**Background**

Gas panels in chip-making tools carry nitrogen, argon and dry process gases through components screwed to a drilled substrate. Panel builders need a surface-mount pneumatic diaphragm valve with three ports, normally closed. The two side ports always form a through line, and the valve connects or shuts off the centre port. It switches with every process step. A solenoid elsewhere supplies the pilot air.

**Goals**

- Shut, and stay tight against 8.6 bar, whenever pilot air is lost.
- Open fully at 4.1 bar of pilot air, and withstand 5.5 bar.
- Pass at least Cv 0.1 through the centre port when open.
- Let no lubricant, rubber or sliding wear reach the gas.
- Allow helium leak tests of the substrate joint and of a failed gas barrier without dismantling.
- Let the actuator's seals be renewed without opening the gas side.
- Arrive with the sealing face and ports covered.

**Constraints**

- Volume: 3,000 a year.
- Gas: vacuum to 8.6 bar, -10 to 80 °C.
- Mounting: surface mount 1.125. The foot is 28.6 mm square, with four 4.5 mm holes for M4 screws on a 21.8 mm square.
- Ports: three in line, 7.75 mm apart, with 4.6 mm bores and 7.4 × 0.6 mm recesses for metal C-seals.
- Neighbouring components leave a width of 29 mm above the foot. The valve must be fitted and removed from above.
- Height above the substrate: at most 75 mm.
- Mass: at most 190 g.
- Pilot connection: M5 in the top, sealed by the fitting's washer on a flat face.
- No electrical supply at the valve.

The designer's answer:

**A strong spring inside 29 mm**

Two load cases pull against each other. With no pilot air, a spring must hold the valve shut against 8.6 bar. With only 4.1 bar, the air must beat that spring. The width is fixed, so I start with the air.

A single piston is simplest. With 1.2 mm walls its bore can be 26.6 mm. Less a 6 mm stem below and a 6 mm air feed above, that leaves 499 mm², or 205 N at 4.1 bar. The closing spring I want is stronger than that. Two pistons in a stack use height instead, and there is height to spare. Bores of 23 and 23.5 mm, less three 6 mm rod areas, give 764 mm², so 764 × 0.41 = 313 N.

The spring is 2.5 mm wire of stainless spring steel 301, on a 13 mm mean diameter with three active coils. With G at 70 GPa the rate is 70,000 × 2.5⁴ / (8 × 13³ × 3) = 52 N/mm. A preload of 4.4 mm gives 228 N shut, and 249 N after 0.4 mm of lift. Open, it is still 2.7 mm from solid.

Pilot air enters the top and runs down the middle of the upper piston. A slot takes it under that piston, and the lower piston's rod carries it on to the lower cylinder. Between the pistons stands a divider, a cup that is also the upper cylinder. It keeps pressure off the lower piston's back, so the forces add. The unpressurised rooms breathe through a ring-shaped gap and one 1.5 mm vent in the cap.

**Nothing sliding in the gas**

Two stacked foils separate gas from actuator, each 0.08 mm thick and domed 0.5 mm high. I could tie a diaphragm to the stem so that the piston pulls it open, but that needs a joint through or on the foil. A free dome needs neither a hole nor a weld: a button presses it onto the seat, and it springs back when the button lifts. I choose nickel alloy C-22 for its corrosion resistance, in hard cold-rolled foil.

The seat could be metal or polymer. At 8.6 bar I take 35 N of O-ring drag and an estimated 86 N of gas and foil force off the spring, which leaves 107 N. A metal seat wanting some 300 MPa would need a land only 0.02 mm wide. A polyimide land from 5.2 to 5.5 mm in diameter has 2.5 mm² and sees 42 MPa, so polyimide it is.

The button's crown has a 40 mm radius. A foil wrapped round it bends to 205,000 × 0.08 / 80 = 205 MPa, and half the radius would double that.

The rims seal metal to metal. A clamp ring presses them on a lapped ledge through a land 0.28 mm wide, which starts 0.27 mm outside the ledge's rounded edge. I tighten the actuator base to 13 Nm. At a friction of 0.15 that gives about 5 kN, or 360 MPa on 14 mm². The spigot is silvered so that it neither galls nor turns the ring on the foils.

**Three ports under one small chamber**

The centre port leads straight up through the seat. The side ports must reach a ring chamber whose outer radius is 7.2 mm, while they sit 7.75 mm out. A straight 3 mm hole would run mostly into the chamber's wall. Tilted 15° inward, it enters the chamber floor midway between wall and seat lip, and can still be drilled through the port.

The boss above the foot is 22.4 mm across. That leaves 0.7 mm beside a 7 mm M4 screw head.

**Setting a stroke of 0.3 to 0.4 mm**

The dome limits the opening. At the land it stands 0.44 mm above the ledge, and the land itself rises 0.1 mm, so the gap is 0.34 mm. At 0.4 mm of piston travel the button still holds the dome's middle down by 0.08 mm, so more travel gains little. At 0.3 mm it holds it down by 0.18 mm, and less travel would throttle the flow further.

I expect the chain of sizes to scatter by about ±0.07 mm, more than that window allows. A bought DIN 988 shim, 0.1 to 0.3 mm thick in steps of 0.05, sits between the rod and the upper piston. It is chosen for each valve, and a thicker one shortens the stroke.

**Cut from bar, stacked from the body up**

At 3,000 a year I turn most metal pieces from bar and mill or drill the few features off the axis.

- The body is 316L, lapped and electropolished. Its thread needs a relief, and every passage must be reachable for polishing.
- The clamp ring is 304 and the actuator base 303.
- Pistons, divider and cap are 6061-T6. They weigh about 33 g; in stainless steel they would add some 60 g and break the mass limit.
- Seat and button are turned from polyimide rod.
- The foils are blanked and pressed. The crown is too shallow to take a set cold, so it is set in a furnace.
- The shipping cap is moulded in LDPE.

Five FKM O-rings of 1.5 mm cord are bought. The piston rings are squeezed 12%, the smaller ones 15 to 17%.

Assembly runs upward:

1. Press the seat into the body and crimp the lip over it.
2. Lay in both foils, the clamp ring and the button, and screw down the actuator base with a pin spanner.
3. Fit the greased lower piston and the divider. Gauge the rod and lay on the chosen shim.
4. Add the upper piston and the spring. Screw the cap to the flange with 5 Nm and removable thread locker.
5. Test, purge and push on the shipping cap.

**Check against the brief**

- **Tight at 8.6 bar without air:** 42 MPa remains on the land, or 33 MPa with a spring 10% too weak. To be tested with helium, as are the clamped rims under vacuum.
- **Opens at 4.1 bar:** 313 N against 249 N of spring and about 35 N of greased drag leaves 29 N. A spring 10% too strong would take 25 N of that, so springs need sorting by load. Drag after long standing may reach 85 N; the foils help at first lift, with about 118 N available. To be tested, also at -10 °C.
- **Withstands 5.5 bar:** met for strength. The divider's 0.8 mm wall sees 0.55 × 11.75 / 0.8 = 8 MPa, and the cap's M26 thread carries about 440 N. That load bends the cap's 1.8 mm roof to about 3 × 440 / (2π × 1.8²) = 65 MPa, against a yield strength of some 240 MPa. The tightness of the O-rings is to be tested.
- **Cv 0.1:** at the shortest stroke I expect a gap of 0.28 mm. π × 5.2 × 0.28 = 4.6 mm², or about Cv 0.17, and 0.14 with the throat and one 3 mm passage in series. To be tested, also under vacuum, where only the foil's own spring opens the valve.
- **Clean gas side:** met. Gas touches only body, seat and lower foil, and nothing there slides. The buyer must still name the dry process gases, so that the polyimide can be checked against them.
- **Leak tests:** met. A 1.5 mm hole in the foot serves the C-seals, and a 1 mm hole above the foils leads to the gap under the neck.
- **Seal renewal:** met on the bench, with the base's neck clamped so that it cannot turn with the cap. The cap unscrews and every O-ring comes out while the base still clamps the foils. On the panel only 3.3 mm is free beside the neck, and a clamp for that has yet to be designed.
- **Mounting and ports:** met, to the given sizes.
- **Width 29 mm:** met at 28.6 mm.
- **Height 75 mm:** met at 65.4 mm.
- **Mass 190 g:** met at about 165 g.
- **Pilot connection and no electricity:** met. The M5 port opens in a flat top.
- **Fitting from above:** met only with a ball-end key. The cap overhangs the screws slightly, so the key leans about 2°, and the screws must be put into the foot sideways, below the flange, before the valve is lowered between its neighbours.
- **Temperature:** the materials suit -10 to 80 °C. Sealing at both ends is to be tested, and so is the land's creep at 80 °C under the 70 MPa it sees without gas.
- **Covered on arrival:** not shown yet. A 10 cm fall brings 0.165 × 9.81 × 0.1 = 0.16 J, and I estimate 0.1 to 0.28 J to pull the cap off. It could come loose, so the valve travels bagged and boxed, and the box must be shaped to hold the cap on.

The foils are the main risk. I estimate a peak stress near 800 MPa, so their fatigue life needs a cycling test, to a count I have to ask of the buyer, and the first lot must prove the dome height. Both ring threads are also short for their diameters, but strong enough. With only half the engaged length in shear, the 5 kN clamping load puts about 5,000 / (π × 17 × 2.3) = 41 MPa on the M18 thread. The cap's tightening and the 440 N together put about 12 MPa on the M26 thread. The weakest of these metals yields in shear at some 100 MPa.

design.py (build123d, millimetres) builds the pieces and their assembly, and ends with product, the parts list, where each made piece names the folder of its shop programs. Its other words: bodies: what moves as one, the first standing still; joins: how the copies of a body hold; joints: a tree, each at 0 in the pose drawn; loose: taken away before the rest moves; flexible: thin and springy; stops: copies that meet at the end of a range; springs: their two ends; order: each copy with the way it comes from, and how far; show: about six seconds of the product at work; set: formed after fitting; bends: pressed aside as the other moves; part_of: the larger machine; yearly: how many are made in a year; spec: the ratings, loads, sizes and flows of such a product.

FILE: design.py
"""Surface-mount pneumatic diaphragm valve: three ports, normally closed, in its shipping cap."""
from math import atan, cos, pi, radians, sin, tan

from build123d import *


EDGE, FINE_EDGE = 0.2, 0.1  # broken edges
LEAD_L, LEAD_D = 1, 0.6  # lead-in for an O-ring: length and change of diameter
PLAY, ROD_PLAY = 0.1, 0.06  # off pistons, button and feed boss, and off stem and rod
STROKE = 0.4  # the longest; the choice of shim sets it between 0.3 and this
GAS_BAR, PILOT_BAR, PILOT_MAX_BAR = 8.6, 4.1, 5.5  # ratings

# Body, from its seal face. Foot and ports: surface mount 1.125 for C-seals and four M4 screws.
FOOT_W, FOOT_T, FOOT_R, BOLT_D, BOLT_PITCH = 28.6, 6.3, 3, 4.5, 21.8
BOSS_D, BOSS_R, BODY_H = 22.4, 0.4, 21.1
SNIFF_D, SNIFF_AT = 1.5, (6, 12)  # leak-test hole for the C-seals
PORT_D, PORT_PITCH, PORT_L, CSEAL_D, CSEAL_L = 4.6, 7.75, 4, 7.4, 0.6
THROAT_D, PASSAGE_D, PASSAGE_TILT = 4, 3, 15
LEDGE_Z, LEDGE_R, POCKET_D, POCKET_L, CHAMBER_D, CHAMBER_L = 11.4, 0.2, 16.8, 1.5, 14.4, 1.5
SPIGOT_D, SPIGOT_PITCH, SPIGOT_RELIEF, BODY_RELIEF = 18, 1, 2, 1.5  # M18 x 1
CHAMBER_Z, POCKET_Z, BODY_RELIEF_D = LEDGE_Z - CHAMBER_L, LEDGE_Z + POCKET_L, SPIGOT_D + 0.2
BODY_RELIEF_Z = POCKET_Z + (BODY_RELIEF_D - POCKET_D) / 2  # a cone leads foils and ring from the relief into their pocket
BODY_THREAD_Z = BODY_RELIEF_Z + BODY_RELIEF

# Seat: tight in its bore, and crimped down on a bead that flattens against the floor. The spring beds its land with about 70 MPa.
SEAT_BORE, SEAT_GRIP, SEAT_H, SEAT_LEAD, BEAD_D, BEAD_H = 6.6, 0.06, 2.4, 0.3, 4.6, 0.04
LAND_ID, LAND_OD, LAND_RISE = 5.2, 5.5, 0.1  # the land stands above the ledge
LIP_OD, LIP_H, CRIMP, CRIMP_H = 7.5, 1.2, 0.6, 0.5
SEAT_D, SEAT_AT, LIP_Z = SEAT_BORE + SEAT_GRIP, LEDGE_Z + LAND_RISE - SEAT_H, CHAMBER_Z + LIP_H
CRIMP_Z = LIP_Z - CRIMP_H

# Stacked diaphragms. The clamp ring's narrow land seals their rims on the lapped ledge, well outside its rounded edge.
FOILS, FOIL_D, FOIL_T, DOME_D, DOME_H, DOME_BLEND = 2, POCKET_D - 0.1, 0.08, 15, 0.5, 3
RING_D, RING_H, RING_CONE, RING_BLEND, RING_LAND_D, GUIDE_D = POCKET_D - 0.05, 3, 0.9, 1.5, 15.9, 7
BUTTON_D, BUTTON_H, CROWN_R = GUIDE_D - PLAY, 4, 40
RING_AT = LEDGE_Z + FOILS * FOIL_T
BUTTON_AT = SEAT_AT + SEAT_H + FOILS * FOIL_T - round(LAND_ID ** 2 / 8 / CROWN_R, 2)

# O-rings, greased, squeezed 12% on the pistons and about 16% on stem, feed boss and rod
CORD, PISTON_GLAND, GLAND, GROOVE_W, LAND = 1.5, 1.32, 1.25, 2, 0.8
STEM_RING, ROD_RING, LOWER_RING, UPPER_RING = 3.5, 5.5, 20, 20.5  # bores
DISC_T = GROOVE_W + 2 * LAND

# Actuator base, from the end of its spigot. Tightened to 13 Nm, it clamps the diaphragms with about 5 kN.
# The spigot's thread and end are silvered: they don't gall, and slip on the clamp ring, which stands still on the dry foils.
JOINT_GAP, NECK_L, FLANGE_T, CAP_D = 0.8, 10.6, 2.3, 28.6
LOWER_BORE, LOWER_BORE_L, ROD_BORE, WALL_D = 23, 5.4, 6, 25.1
CAP_THREAD_D, CAP_PITCH, CAP_RELIEF, CAP_THREAD_L = 26, 0.75, 1.2, 5  # M26 x 0.75
SPIGOT_ROOT, LEAK_BORE, LEAK_D, FUNNEL_D = 16.6, 7.5, 1, 8.4
SPANNER_D, SPANNER_L, SPANNER_PITCH = 3, 3, 15  # holes for a pin spanner
BASE_AT = RING_AT + RING_H
NECK_Z = BODY_H + JOINT_GAP - BASE_AT
FLANGE_Z = NECK_Z + NECK_L
FLOOR_Z = FLANGE_Z + FLANGE_T
BASE_H = FLOOR_Z + LOWER_BORE_L
LEAK_Z = NECK_Z - 0.7  # leak-test hole in the joint gap

# Divider: a cup that stands on the base's barrel and is the upper piston's cylinder. A notch under it bleeds the lower one.
UPPER_BORE, DIVIDER_H, BLEED_L, BLEED_H = 23.5, 9.2, 3, 0.6
DIVIDER_AT = BASE_AT + BASE_H

# Pistons, each from its lower end. The rod's tip centres the shim and enters the upper piston's recess.
AIR_GAP, AIR_D, SLOT_W, SLOT_L = 0.6, 1.6, 2, 12
SHIM_ID, SHIM_OD, SHIM_T = 4, 8, 0.15  # DIN 988, chosen from 0.1 to 0.3 thick in steps of 0.05
TIP_D, TIP_L, RECESS_D, RECESS_L = SHIM_ID - 0.2, 1.2, SHIM_ID, 1.6
HUB_D, HUB_L, FEED_L = 10, 5.4, 5.4
ROD_D, FEED_D, LOWER_D, UPPER_D = ROD_BORE - ROD_PLAY, ROD_BORE - PLAY, LOWER_BORE - PLAY, UPPER_BORE - PLAY
STEM_AT = BUTTON_AT + BUTTON_H
UPPER_AT = DIVIDER_AT + DISC_T + AIR_GAP
STEM_L = BASE_AT + FLOOR_Z + AIR_GAP - STEM_AT
SHIM_Z = UPPER_AT - SHIM_T - STEM_AT
LOWER_H, UPPER_H = SHIM_Z + TIP_L, DISC_T + HUB_L + FEED_L
CROSS_Z, STEM_SEAL_Z, FEED_SEAL_Z = STEM_L - 1.2, STEM_L - 6.5, UPPER_H - 2.2
AIR_L = LOWER_H - CROSS_Z + AIR_D / 2
LOWER_ROOT, UPPER_ROOT = LOWER_BORE - 2 * PISTON_GLAND, UPPER_BORE - 2 * PISTON_GLAND  # the O-rings are stretched 2% on these
STEM_ROOT, ROD_GROOVE_D = ROD_BORE - 2 * GLAND, ROD_BORE + 2 * GLAND
PISTON_AREA = pi / 4 * (LOWER_BORE ** 2 + UPPER_BORE ** 2 - 3 * ROD_BORE ** 2)

# Actuator cap, from its mouth. It is tightened on the flange to 5 Nm, with removable thread locker.
CAP_H, CAP_R, VENT_D, VENT_Z, VENT_ANGLE = 30.6, 3, 1.5, 10, 103
PILOT_D, PILOT_PITCH, PILOT_L = 5, 0.8, 5.5  # M5 port for the pilot fitting
SKIRT_D, SPRING_ROOM_D, ROOF_Z, FEED_MOUTH_D = CAP_THREAD_D + 0.2, 22.4, CAP_H - 1.8, 7
SKIRT_L = LOWER_BORE_L + DIVIDER_H + 0.15  # its shoulder keeps the divider down, and leaves a gap for air
CAP_AT = BASE_AT + FLOOR_Z
STOP_Z = UPPER_AT + DISC_T + HUB_L + STROKE - CAP_AT

# Closing spring, stainless (G 70 GPa): 228 N shut and 249 N open. The pistons give 313 N, of which the O-rings take about 35.
WIRE_D, SPRING_D, COILS, PRELOAD = 2.5, 15.5, 3, 4.4
SPRING_AT = UPPER_AT + DISC_T
SPRING_L = CAP_AT + ROOF_Z - SPRING_AT

# Shipping cap
TRAY_W, TRAY_H, TRAY_R, TRAY_T, TRAY_WALL, TRAY_DRAFT = 32, 13.3, 4, 1.2, 1.3, 0.6
BRIM_W, BRIM_R, ROOT_R, FLOOR_R = 38.6, 3, 0.6, 0.4
RIBS, RIB_W, RIB_H, RIB_RAMP, RIB_PITCH, RIB_GRIP = 4, 0.9, 5.2, 2, 7, 0.2  # ribs on each wall yield to the foot and grip it


def band(d, low, high, first=EDGE, last=EDGE):
    """One diameter with a chamfer at each end, as (diameter, z); negative chamfers open a bore."""
    return [(d - 2 * first, low)] * bool(first) + [(d, low + abs(first)), (d, high - abs(last))] + [(d - 2 * last, high)] * bool(last)


# Outlines of the turned pieces, as (diameter, z), listed upward
BOSS = band(BOSS_D, FOOT_T, BODY_H, 0)
POCKET = [(CHAMBER_D, CHAMBER_Z), (CHAMBER_D, LEDGE_Z), *band(POCKET_D, LEDGE_Z, POCKET_Z, 0, 0),
          *band(BODY_RELIEF_D, BODY_RELIEF_Z, BODY_THREAD_Z, 0, 0), *band(SPIGOT_D, BODY_THREAD_Z, BODY_H, 0, -EDGE)]
SEAT_FOOT = [(BEAD_D, -BEAD_H), (BEAD_D + 2 * EDGE, 0), (SEAT_D - SEAT_LEAD, 0), (SEAT_D, SEAT_LEAD)]
SEAT_SHOULDER = [(SEAT_D, CRIMP_Z - SEAT_AT), (SEAT_D - CRIMP, LIP_Z - SEAT_AT), (LAND_OD, SEAT_H)]
SEAT_INSIDE = band(THROAT_D, -BEAD_H, SEAT_H, 0, (THROAT_D - LAND_ID) / 2)
RING_OUTSIDE = [(RING_LAND_D, 0), *band(RING_D, EDGE, RING_H, 0)]
RING_INSIDE = [(DOME_D, 0), *band(GUIDE_D, RING_CONE, RING_H, 0, -EDGE)]
NECK = band(SPIGOT_D, 0, NECK_Z, 0.7, 0) + band(BOSS_D, NECK_Z, FLANGE_Z, EDGE, 0)
FLANGE = band(CAP_D, FLANGE_Z, FLOOR_Z)
BARREL = band(CAP_THREAD_D, FLOOR_Z, BASE_H, 0, (CAP_THREAD_D - WALL_D) / 2)
LOWER_CYLINDER = [(LOWER_BORE, FLOOR_Z), (LOWER_BORE, BASE_H - LEAD_L), (LOWER_BORE + LEAD_D, BASE_H)]
UPPER_CYLINDER = [(UPPER_BORE, DISC_T), (UPPER_BORE, DIVIDER_H - LEAD_L), (UPPER_BORE + LEAD_D, DIVIDER_H)]
STEM = band(ROD_D, 0, STEM_L, EDGE, 0)
LOWER_DISC = band(LOWER_D, STEM_L, STEM_L + DISC_T)
ROD = [(ROD_D, STEM_L + DISC_T), (ROD_D, SHIM_Z - LEAD_L), (ROD_D - LEAD_D, SHIM_Z), *band(TIP_D, SHIM_Z, LOWER_H, 0)]
DIVIDER_OUTSIDE = band(WALL_D, 0, DIVIDER_H, FINE_EDGE, FINE_EDGE)
UPPER_DISC = band(UPPER_D, 0, DISC_T)
HUB = band(HUB_D, DISC_T, DISC_T + HUB_L, 0) + band(FEED_D, DISC_T + HUB_L, UPPER_H, 0)
CAP_OUTSIDE = band(CAP_D, 0, CAP_H, EDGE, 0)

# Side holes, as (diameter, depth, start, direction)
TILT = radians(PASSAGE_TILT)
PASSAGES = [(PASSAGE_D, CHAMBER_Z / cos(TILT) + 0.9, (0, side * ((LIP_OD + CHAMBER_D) / 4 + CHAMBER_Z * tan(TILT)), 0),
             (0, -side * sin(TILT), cos(TILT))) for side in (-1, 1)]
BASE_HOLES = [(LEAK_D, 5, (0, SPIGOT_ROOT / 2, LEAK_Z), (0, -1, 0)),
              *[(SPANNER_D, SPANNER_L, (side * SPANNER_PITCH / 2, 0, FLOOR_Z), (0, 0, -1)) for side in (-1, 1)]]
CROSS_HOLE = (AIR_D, ROD_BORE + 0.5, (-ROD_BORE / 2, 0, CROSS_Z), (1, 0, 0))
VENT = (VENT_D, 2, (0, CAP_D / 2, VENT_Z), (0, -1, 0))

UP = (Align.CENTER, Align.CENTER, Align.MIN)


def turned(outside, inside=None, mode=Mode.ADD):
    """Revolves the half section between two outlines; without an inner one it is solid."""
    inside = inside or [(0, outside[0][1]), (0, outside[-1][1])]
    with BuildSketch(Plane.XZ) as section:
        Polygon(*[(d / 2, z) for d, z in outside + inside[::-1]], align=None)
    revolve(section.sketch, Axis.Z, mode=mode)


def groove(outer, inner, z, width=GROOVE_W):
    """Cuts a square groove, centred on z."""
    turned(*[[(d, z - width / 2), (d, z + width / 2)] for d in (outer, inner)], Mode.SUBTRACT)


def drilled(d, depth, at, along):
    """Cuts a hole with the drill's 118 degree point."""
    with Locations(Plane(at, z_dir=along)):
        Cylinder(d / 2, depth, align=UP, mode=Mode.SUBTRACT)
        with Locations((0, 0, depth)):
            Cone(d / 2, 0, 0.3 * d, align=UP, mode=Mode.SUBTRACT)


def funnel(d, at, along):
    """Cuts a 60 degree countersink that leads an O-ring into its bore."""
    with Locations(Plane(at, z_dir=along)):
        Cone(d / 2, 0, d / 2 / tan(radians(30)), align=UP, mode=Mode.SUBTRACT)


def corner(part, d, z):
    """The round edge of that diameter at that height."""
    return part.edges().filter_by(GeomType.CIRCLE).sort_by_distance((d / 2, 0, z))[0]


def make_body(crimp=CRIMP):
    with BuildPart() as body:
        with BuildSketch():
            RectangleRounded(FOOT_W, FOOT_W, FOOT_R)
            with GridLocations(BOLT_PITCH, BOLT_PITCH, 2, 2):
                Circle(BOLT_D / 2, mode=Mode.SUBTRACT)
            with Locations(SNIFF_AT):
                Circle(SNIFF_D / 2, mode=Mode.SUBTRACT)
        extrude(amount=FOOT_T)
        chamfer(body.edges().filter_by(Plane.XY), EDGE)
        turned(BOSS)
        fillet(corner(body, BOSS_D, FOOT_T), BOSS_R)
        # Ring chamber, ledge for the diaphragm's rim, relief and thread
        turned(POCKET, mode=Mode.SUBTRACT)
        fillet(corner(body, CHAMBER_D, LEDGE_Z), LEDGE_R)
        # The seat's bore, and the lip that leans over the seat
        turned(band(SEAT_BORE, SEAT_AT, CHAMBER_Z, 0, 0), mode=Mode.SUBTRACT)
        turned(*[[(d, CHAMBER_Z), (d, CRIMP_Z), (d - crimp, LIP_Z)] for d in (LIP_OD, SEAT_BORE)])
        # The centre port leads under the seat, both side ports into the ring chamber
        with GridLocations(0, PORT_PITCH, 1, 3):
            Cylinder(CSEAL_D / 2, CSEAL_L, align=UP, mode=Mode.SUBTRACT)
        for side in (-1, 0, 1):
            drilled(PORT_D, PORT_L, (0, side * PORT_PITCH, 0), (0, 0, 1))
        drilled(THROAT_D, LEDGE_Z, (0, 0, 0), (0, 0, 1))
        for passage in PASSAGES:
            drilled(*passage)
    return body.part


def make_seat():
    with BuildPart() as seat:
        turned(SEAT_FOOT + SEAT_SHOULDER, SEAT_INSIDE)
    return seat.part


def dome(offset, rim_d, to_z, height=DOME_H):
    """The solid between the level to_z and a face that lies offset above the diaphragm's underside."""
    slope = 2 * atan(2 * height / DOME_D)
    blend = DOME_BLEND - offset
    crown = DOME_D / 2 / sin(slope) - blend
    top, foot = (0, height + offset), (DOME_D / 2, offset)
    bend = (crown * sin(slope), height + offset - crown * (1 - cos(slope)))
    with BuildPart() as solid:
        with BuildSketch(Plane.XZ):
            with BuildLine():
                RadiusArc(top, bend, crown)
                RadiusArc(bend, foot, -blend)
                Polyline(foot, (rim_d / 2, offset), (rim_d / 2, to_z), (0, to_z), top)
            make_face()
        revolve(axis=Axis.Z)
    return solid.part


def make_diaphragm():
    """The free dome. Shut, the button presses its middle down on the seat; it springs back as the button lifts."""
    with BuildPart() as diaphragm:
        add(dome(FOIL_T, FOIL_D, -1))
        add(dome(0, FOIL_D, -1), mode=Mode.SUBTRACT)
    return diaphragm.part


def make_clamp_ring():
    with BuildPart() as ring:
        turned(RING_OUTSIDE, RING_INSIDE)
        fillet(corner(ring, DOME_D, 0), RING_BLEND)
    return ring.part


def make_button():
    with BuildPart() as button:
        Cylinder(BUTTON_D / 2, BUTTON_H, align=UP)
        chamfer(button.faces().sort_by(Axis.Z)[-1].edges(), EDGE)
        with Locations((0, 0, CROWN_R)):
            Sphere(CROWN_R, mode=Mode.INTERSECT)
    return button.part


def make_actuator_base():
    with BuildPart() as base:
        turned(NECK + FLANGE + BARREL)
        groove(SPIGOT_D, SPIGOT_ROOT, NECK_Z - SPIGOT_RELIEF / 2, SPIGOT_RELIEF)
        groove(CAP_THREAD_D, WALL_D, FLOOR_Z + CAP_RELIEF / 2, CAP_RELIEF)
        turned(band(ROD_BORE, 0, FLOOR_Z, 0, 0) + LOWER_CYLINDER, mode=Mode.SUBTRACT)
        funnel(FUNNEL_D, (0, 0, FLOOR_Z), (0, 0, -1))
        drilled(LEAK_BORE, NECK_Z, (0, 0, 0), (0, 0, 1))
        chamfer(base.faces().sort_by(Axis.Z)[0].inner_wires()[0].edges(), EDGE)
        for hole in BASE_HOLES:
            drilled(*hole)
    return base.part


def make_lower_piston():
    with BuildPart() as piston:
        turned(STEM + LOWER_DISC + ROD)
        groove(ROD_BORE, STEM_ROOT, STEM_SEAL_Z)
        groove(LOWER_BORE, LOWER_ROOT, STEM_L + DISC_T / 2)
        # The bore and cross hole let air under the piston
        drilled(AIR_D, AIR_L, (0, 0, LOWER_H), (0, 0, -1))
        drilled(*CROSS_HOLE)
    return piston.part


def make_divider():
    with BuildPart() as divider:
        turned(DIVIDER_OUTSIDE, band(ROD_BORE, 0, DISC_T, -EDGE, -EDGE) + UPPER_CYLINDER)
        groove(ROD_GROOVE_D, ROD_BORE, DISC_T / 2)
        with BuildSketch(), Locations((WALL_D / 2, 0)):
            SlotOverall(2 * BLEED_L, SLOT_W)
        extrude(amount=BLEED_H, mode=Mode.SUBTRACT)
    return divider.part


def make_upper_piston():
    with BuildPart() as piston:
        turned(UPPER_DISC + HUB)
        groove(UPPER_BORE, UPPER_ROOT, DISC_T / 2)
        groove(ROD_BORE, STEM_ROOT, FEED_SEAL_Z)
        turned(band(RECESS_D, 0, RECESS_L, -EDGE, 0), mode=Mode.SUBTRACT)
        # The bore feeds the rod, and the slot lets air past the shim under the piston
        Hole(AIR_D / 2)
        with BuildSketch():
            SlotOverall(SLOT_L, SLOT_W)
        extrude(amount=RECESS_L, mode=Mode.SUBTRACT)
    return piston.part


def make_spring():
    with BuildPart() as spring:
        Cylinder(SPRING_D / 2, SPRING_L, align=UP)
        Hole(SPRING_D / 2 - WIRE_D)
    return spring.part


def make_actuator_cap():
    with BuildPart() as cap:
        turned(CAP_OUTSIDE)
        fillet(cap.faces().sort_by(Axis.Z)[-1].edges(), CAP_R)
        # Thread, skirt and spring room; skirt and spring room both breathe through the vent
        turned(band(CAP_THREAD_D, 0, CAP_THREAD_L, -EDGE, 0) + band(SKIRT_D, CAP_THREAD_L, SKIRT_L, 0, 0)
               + band(SPRING_ROOM_D, SKIRT_L, ROOF_Z, 0, 0), mode=Mode.SUBTRACT)
        drilled(*VENT)
        # The boss guides the spring, stops the upper piston and feeds it with air
        turned(band(HUB_D, STOP_Z, ROOF_Z, 0, 0))
        turned(band(ROD_BORE, STOP_Z, CAP_H - PILOT_L, 0, 0) + band(PILOT_D, CAP_H - PILOT_L, CAP_H, 0, 0), mode=Mode.SUBTRACT)
        funnel(FEED_MOUTH_D, (0, 0, STOP_Z), (0, 0, 1))
    return cap.part


def make_shipping_cap():
    with BuildPart() as rib:
        with BuildSketch(Plane.XZ):
            face, back = FOOT_W / 2 - RIB_GRIP, (TRAY_W - TRAY_WALL) / 2
            Polygon((face - RIB_H * tan(radians(TRAY_DRAFT)), 0), (back, 0), (back, RIB_H + RIB_RAMP), (face, RIB_H), align=None)
        extrude(amount=RIB_W, both=True)
        with BuildSketch():
            Rectangle(TRAY_W, RIB_W)
        extrude(amount=TRAY_H, taper=TRAY_DRAFT, mode=Mode.INTERSECT)
    with BuildPart() as tray:
        with BuildSketch():
            RectangleRounded(BRIM_W, BRIM_W, BRIM_R)
        extrude(amount=TRAY_T)
        with BuildSketch(Plane.XY.offset(TRAY_T)):
            RectangleRounded(TRAY_W, TRAY_W, TRAY_R)
        extrude(amount=TRAY_H - TRAY_T, taper=TRAY_DRAFT)
        fillet(tray.faces().filter_by(Plane.XY).sort_by(Axis.Z)[1].inner_wires()[0].edges(), ROOT_R)
        with BuildSketch(Plane.XY.offset(TRAY_T)):
            RectangleRounded(TRAY_W - 2 * TRAY_WALL, TRAY_W - 2 * TRAY_WALL, TRAY_R - TRAY_WALL)
        extrude(amount=TRAY_H - TRAY_T, taper=-TRAY_DRAFT, mode=Mode.SUBTRACT)
        fillet(tray.faces().filter_by(Plane.XY).sort_by_distance((0, 0, TRAY_T))[0].edges(), FLOOR_R)
        with Locations((0, 0, TRAY_T)), PolarLocations(0, 4), GridLocations(0, RIB_PITCH, 1, RIBS):
            add(rib.part)
    return tray.part


def make_shim():
    with BuildPart() as shim:
        Cylinder(SHIM_OD / 2, SHIM_T, align=UP)
        Hole(SHIM_ID / 2)
    return shim.part


def make_o_ring(inner, outer):
    """As fitted, midway between the two diameters that squeeze it."""
    with BuildPart() as ring:
        Torus((inner + outer) / 4, CORD / 2)
    return ring.part


def level(z, y=0):
    """A point above the seal face, which lies on the shipping cap's floor."""
    return (0, y, TRAY_T + z)


if __name__ == "__main__":
    assembly = Compound(children=[
        Location(level(0)) * make_body(),  # Body-1
        Location(level(SEAT_AT)) * make_seat(),  # Seat-1
        *[Location(level(LEDGE_Z + i * FOIL_T)) * make_diaphragm() for i in range(FOILS)],  # Diaphragm
        Location(level(RING_AT)) * make_clamp_ring(),  # Clamp ring-1
        Location(level(BUTTON_AT)) * make_button(),  # Button-1
        Location(level(BASE_AT)) * make_actuator_base(),  # Actuator base-1
        Location(level(STEM_AT)) * make_lower_piston(),  # Lower piston-1
        Location(level(DIVIDER_AT)) * make_divider(),  # Divider-1
        Location(level(STEM_AT + SHIM_Z)) * make_shim(),  # Shim-1
        Location(level(UPPER_AT)) * make_upper_piston(),  # Upper piston-1
        Location(level(SPRING_AT)) * make_spring(),  # Spring-1
        Location(level(CAP_AT), (0, 0, VENT_ANGLE - 90)) * make_actuator_cap(),  # Actuator cap-1
        Location(level(STEM_AT + STEM_SEAL_Z)) * make_o_ring(STEM_ROOT, ROD_BORE),  # Stem O-ring-1
        Location(level(UPPER_AT + FEED_SEAL_Z)) * make_o_ring(STEM_ROOT, ROD_BORE),  # Stem O-ring-2
        Location(level(DIVIDER_AT + DISC_T / 2)) * make_o_ring(ROD_D, ROD_GROOVE_D),  # Rod O-ring-1
        Location(level(STEM_AT + STEM_L + DISC_T / 2)) * make_o_ring(LOWER_ROOT, LOWER_BORE),  # Lower O-ring-1
        Location(level(UPPER_AT + DISC_T / 2)) * make_o_ring(UPPER_ROOT, UPPER_BORE),  # Upper O-ring-1
        Location((0, 0, 0)) * make_shipping_cap(),  # Shipping cap-1
    ])


def thread(male, d, pitch, low, high):
    return {"male": male, "d": d, "pitch": pitch, "from": [0, 0, low], "to": [0, 0, high]}


def o_ring(bore):
    return {"bought": f"ORING {bore}x{CORD}", "material": "rubber FKM", "finish": "black rubber", "lubricant": "PFPE grease"}


def put(copy, travel, side=1):
    return {"put": [copy], "from": [0, 0, side], "travel": travel}


WETTED = ["Body-1", "Seat-1", "Diaphragm-1"]
product = {
    "name": "Surface-mount pneumatic diaphragm valve, 3 ports, normally closed",
    "yearly": 3000,
    "part_of": "gas panel",
    "pieces": {
        "Body": {"folder": "body", "material": "stainless steel 316L", "finish": "polished stainless steel", "set": True,
                 "threads": [thread(False, SPIGOT_D, SPIGOT_PITCH, BODY_THREAD_Z, BODY_H)]},
        "Seat": {"folder": "seat", "material": "polyimide", "finish": "#8a5a1e plastic"},
        "Diaphragm": {"folder": "diaphragm", "material": "nickel alloy C-22", "finish": "polished stainless steel", "flexible": True},
        "Clamp ring": {"folder": "clamp_ring", "material": "stainless steel 304", "finish": "stainless steel"},
        "Button": {"folder": "button", "material": "polyimide", "finish": "#8a5a1e plastic"},
        "Actuator base": {"folder": "actuator_base", "material": "stainless steel 303", "finish": "stainless steel",
                          "threads": [thread(True, SPIGOT_D, SPIGOT_PITCH, 0, NECK_Z - SPIGOT_RELIEF),
                                      thread(True, CAP_THREAD_D, CAP_PITCH, FLOOR_Z + CAP_RELIEF, FLOOR_Z + CAP_THREAD_L)]},
        "Lower piston": {"folder": "lower_piston", "material": "aluminium 6061-T6", "finish": "aluminium"},
        "Divider": {"folder": "divider", "material": "aluminium 6061-T6", "finish": "aluminium"},
        "Upper piston": {"folder": "upper_piston", "material": "aluminium 6061-T6", "finish": "aluminium"},
        "Spring": {"folder": "spring", "material": "stainless spring steel 301", "finish": "stainless steel"},
        "Actuator cap": {"folder": "actuator_cap", "material": "aluminium 6061-T6", "finish": "#12388c anodised aluminium",
                         "threads": [thread(False, CAP_THREAD_D, CAP_PITCH, 0, CAP_THREAD_L),
                                     thread(False, PILOT_D, PILOT_PITCH, CAP_H - PILOT_L, CAP_H)]},
        "Shipping cap": {"folder": "shipping_cap", "material": "LDPE", "finish": "black plastic", "flexible": True},
        "Shim": {"bought": f"shim ring DIN 988 {SHIM_ID}x{SHIM_OD}x{SHIM_T}", "material": "stainless steel 304", "finish": "stainless steel"},
        "Stem O-ring": o_ring(STEM_RING),
        "Rod O-ring": o_ring(ROD_RING),
        "Lower O-ring": o_ring(LOWER_RING),
        "Upper O-ring": o_ring(UPPER_RING),
    },
    "bodies": {
        "frame": ["Body-1"],
        # Button, pistons and shim only abut; the spring above and the diaphragms below keep them together
        "pistons": ["Button-1", "Lower piston-1", "Shim-1", "Upper piston-1", "Stem O-ring-1", "Stem O-ring-2", "Lower O-ring-1", "Upper O-ring-1"],
        "cover": ["Shipping cap-1"],
    },
    "joins": [["Seat-1", "Body-1", "crimp"], ["Actuator cap-1", "Actuator base-1", "glue"]],  # thread locker
    "joints": [
        {"name": "lift", "type": "slide", "on": "frame", "moves": "pistons", "at": level(UPPER_AT), "axis": [0, 0, 1], "range": [0, STROKE]},
        # The shipping cap sticks by its ribs, and is pulled off by hand before the valve is mounted
        {"name": "uncap", "type": "slide", "on": "frame", "moves": "cover", "at": level(0), "axis": [0, 0, -1], "range": [0, 15], "loose": True},
    ],
    # Shut, the true stop is the seat, on which the button presses both diaphragms
    "stops": [{"joint": "lift", "at": STROKE, "between": ["Upper piston-1", "Actuator cap-1"]},
              {"joint": "lift", "at": 0, "between": ["Button-1", "Diaphragm-2"]}],
    # The diaphragms are drawn as free domes, 0.5 into the button; fitted, their middles lie under it on the seat
    "bends": [["Diaphragm-1", "Button-1"], ["Diaphragm-2", "Button-1"]],
    "springs": [{"copy": "Spring-1", "from": ["pistons", level(SPRING_AT)], "to": ["frame", level(SPRING_AT + SPRING_L)]}],
    "order": [
        {"put": ["Body-1"]},
        put("Seat-1", 15),  # the lip is crimped next
        put("Diaphragm-1", 15), put("Diaphragm-2", 15), put("Clamp ring-1", 15), put("Button-1", 15), put("Actuator base-1", 10),
        # O-rings, their bores and the rod get PFPE grease; nothing below the diaphragms does
        {"group": "lower", "steps": [{"put": ["Lower piston-1"]}, put("Lower O-ring-1", 12), put("Stem O-ring-1", 16, -1)]},
        put("@lower", 40),
        {"group": "divider", "steps": [{"put": ["Divider-1"]}, put("Rod O-ring-1", 5, -1)]},
        put("@divider", 15), put("Shim-1", 10),  # chosen by the height of the rod's shoulder, gauged under the closing load
        {"group": "upper", "steps": [{"put": ["Upper piston-1"]}, put("Upper O-ring-1", 16), put("Stem O-ring-2", 5)]},
        put("@upper", 10), put("Spring-1", 15), put("Actuator cap-1", 35), put("Shipping cap-1", 15, -1),
    ],
    "show": [{"move": {"uncap": 15}, "seconds": 1.5},
             *[{"move": {"lift": to}, "seconds": 0.8} for to in (STROKE, 0, STROKE, 0)],
             {"move": {"uncap": 0}, "seconds": 1.5}],
    "spec": {
        "size": [BRIM_W, BRIM_W, TRAY_T + CAP_AT + CAP_H], "grams": 165,
        "mates": [["Body-1", "surface mount 1.125 part", level(0), [0, 0, -1]], ["Actuator cap-1", "M5"]],
        "wetted": WETTED, "vacuum": WETTED, "meets": ["N2", "Ar"], "bar": GAS_BAR, "range_c": [-10, 80],
        # Rated is the pistons' force at the lowest pilot pressure
        "work": [{"drive": "lift", "by": "fluid", "out": "lift", "travel": STROKE, "rated": round(PISTON_AREA * PILOT_BAR / 10)}],
        "loads": [{"in": "Body-1", "bar": GAS_BAR}, *[{"in": copy, "bar": PILOT_MAX_BAR} for copy in ("Actuator base-1", "Divider-1")]],
        # The switched centre port, the line through both side ports, and pilot air, which ends under each piston
        "flows": [{"of": "nitrogen", "bar": GAS_BAR, "in": level(2), "out": level(2, PORT_PITCH), "open": {"lift": STROKE}, "shut": {"lift": 0}},
                  {"of": "nitrogen", "bar": GAS_BAR, "in": level(2, -PORT_PITCH), "out": level(2, PORT_PITCH)},
                  *[{"of": "air", "bar": PILOT_MAX_BAR, "in": level(CAP_AT + CAP_H - 2), "out": level(under - AIR_GAP / 2, HUB_D)}
                    for under in (STEM_AT + STEM_L, UPPER_AT)]],
    },
}
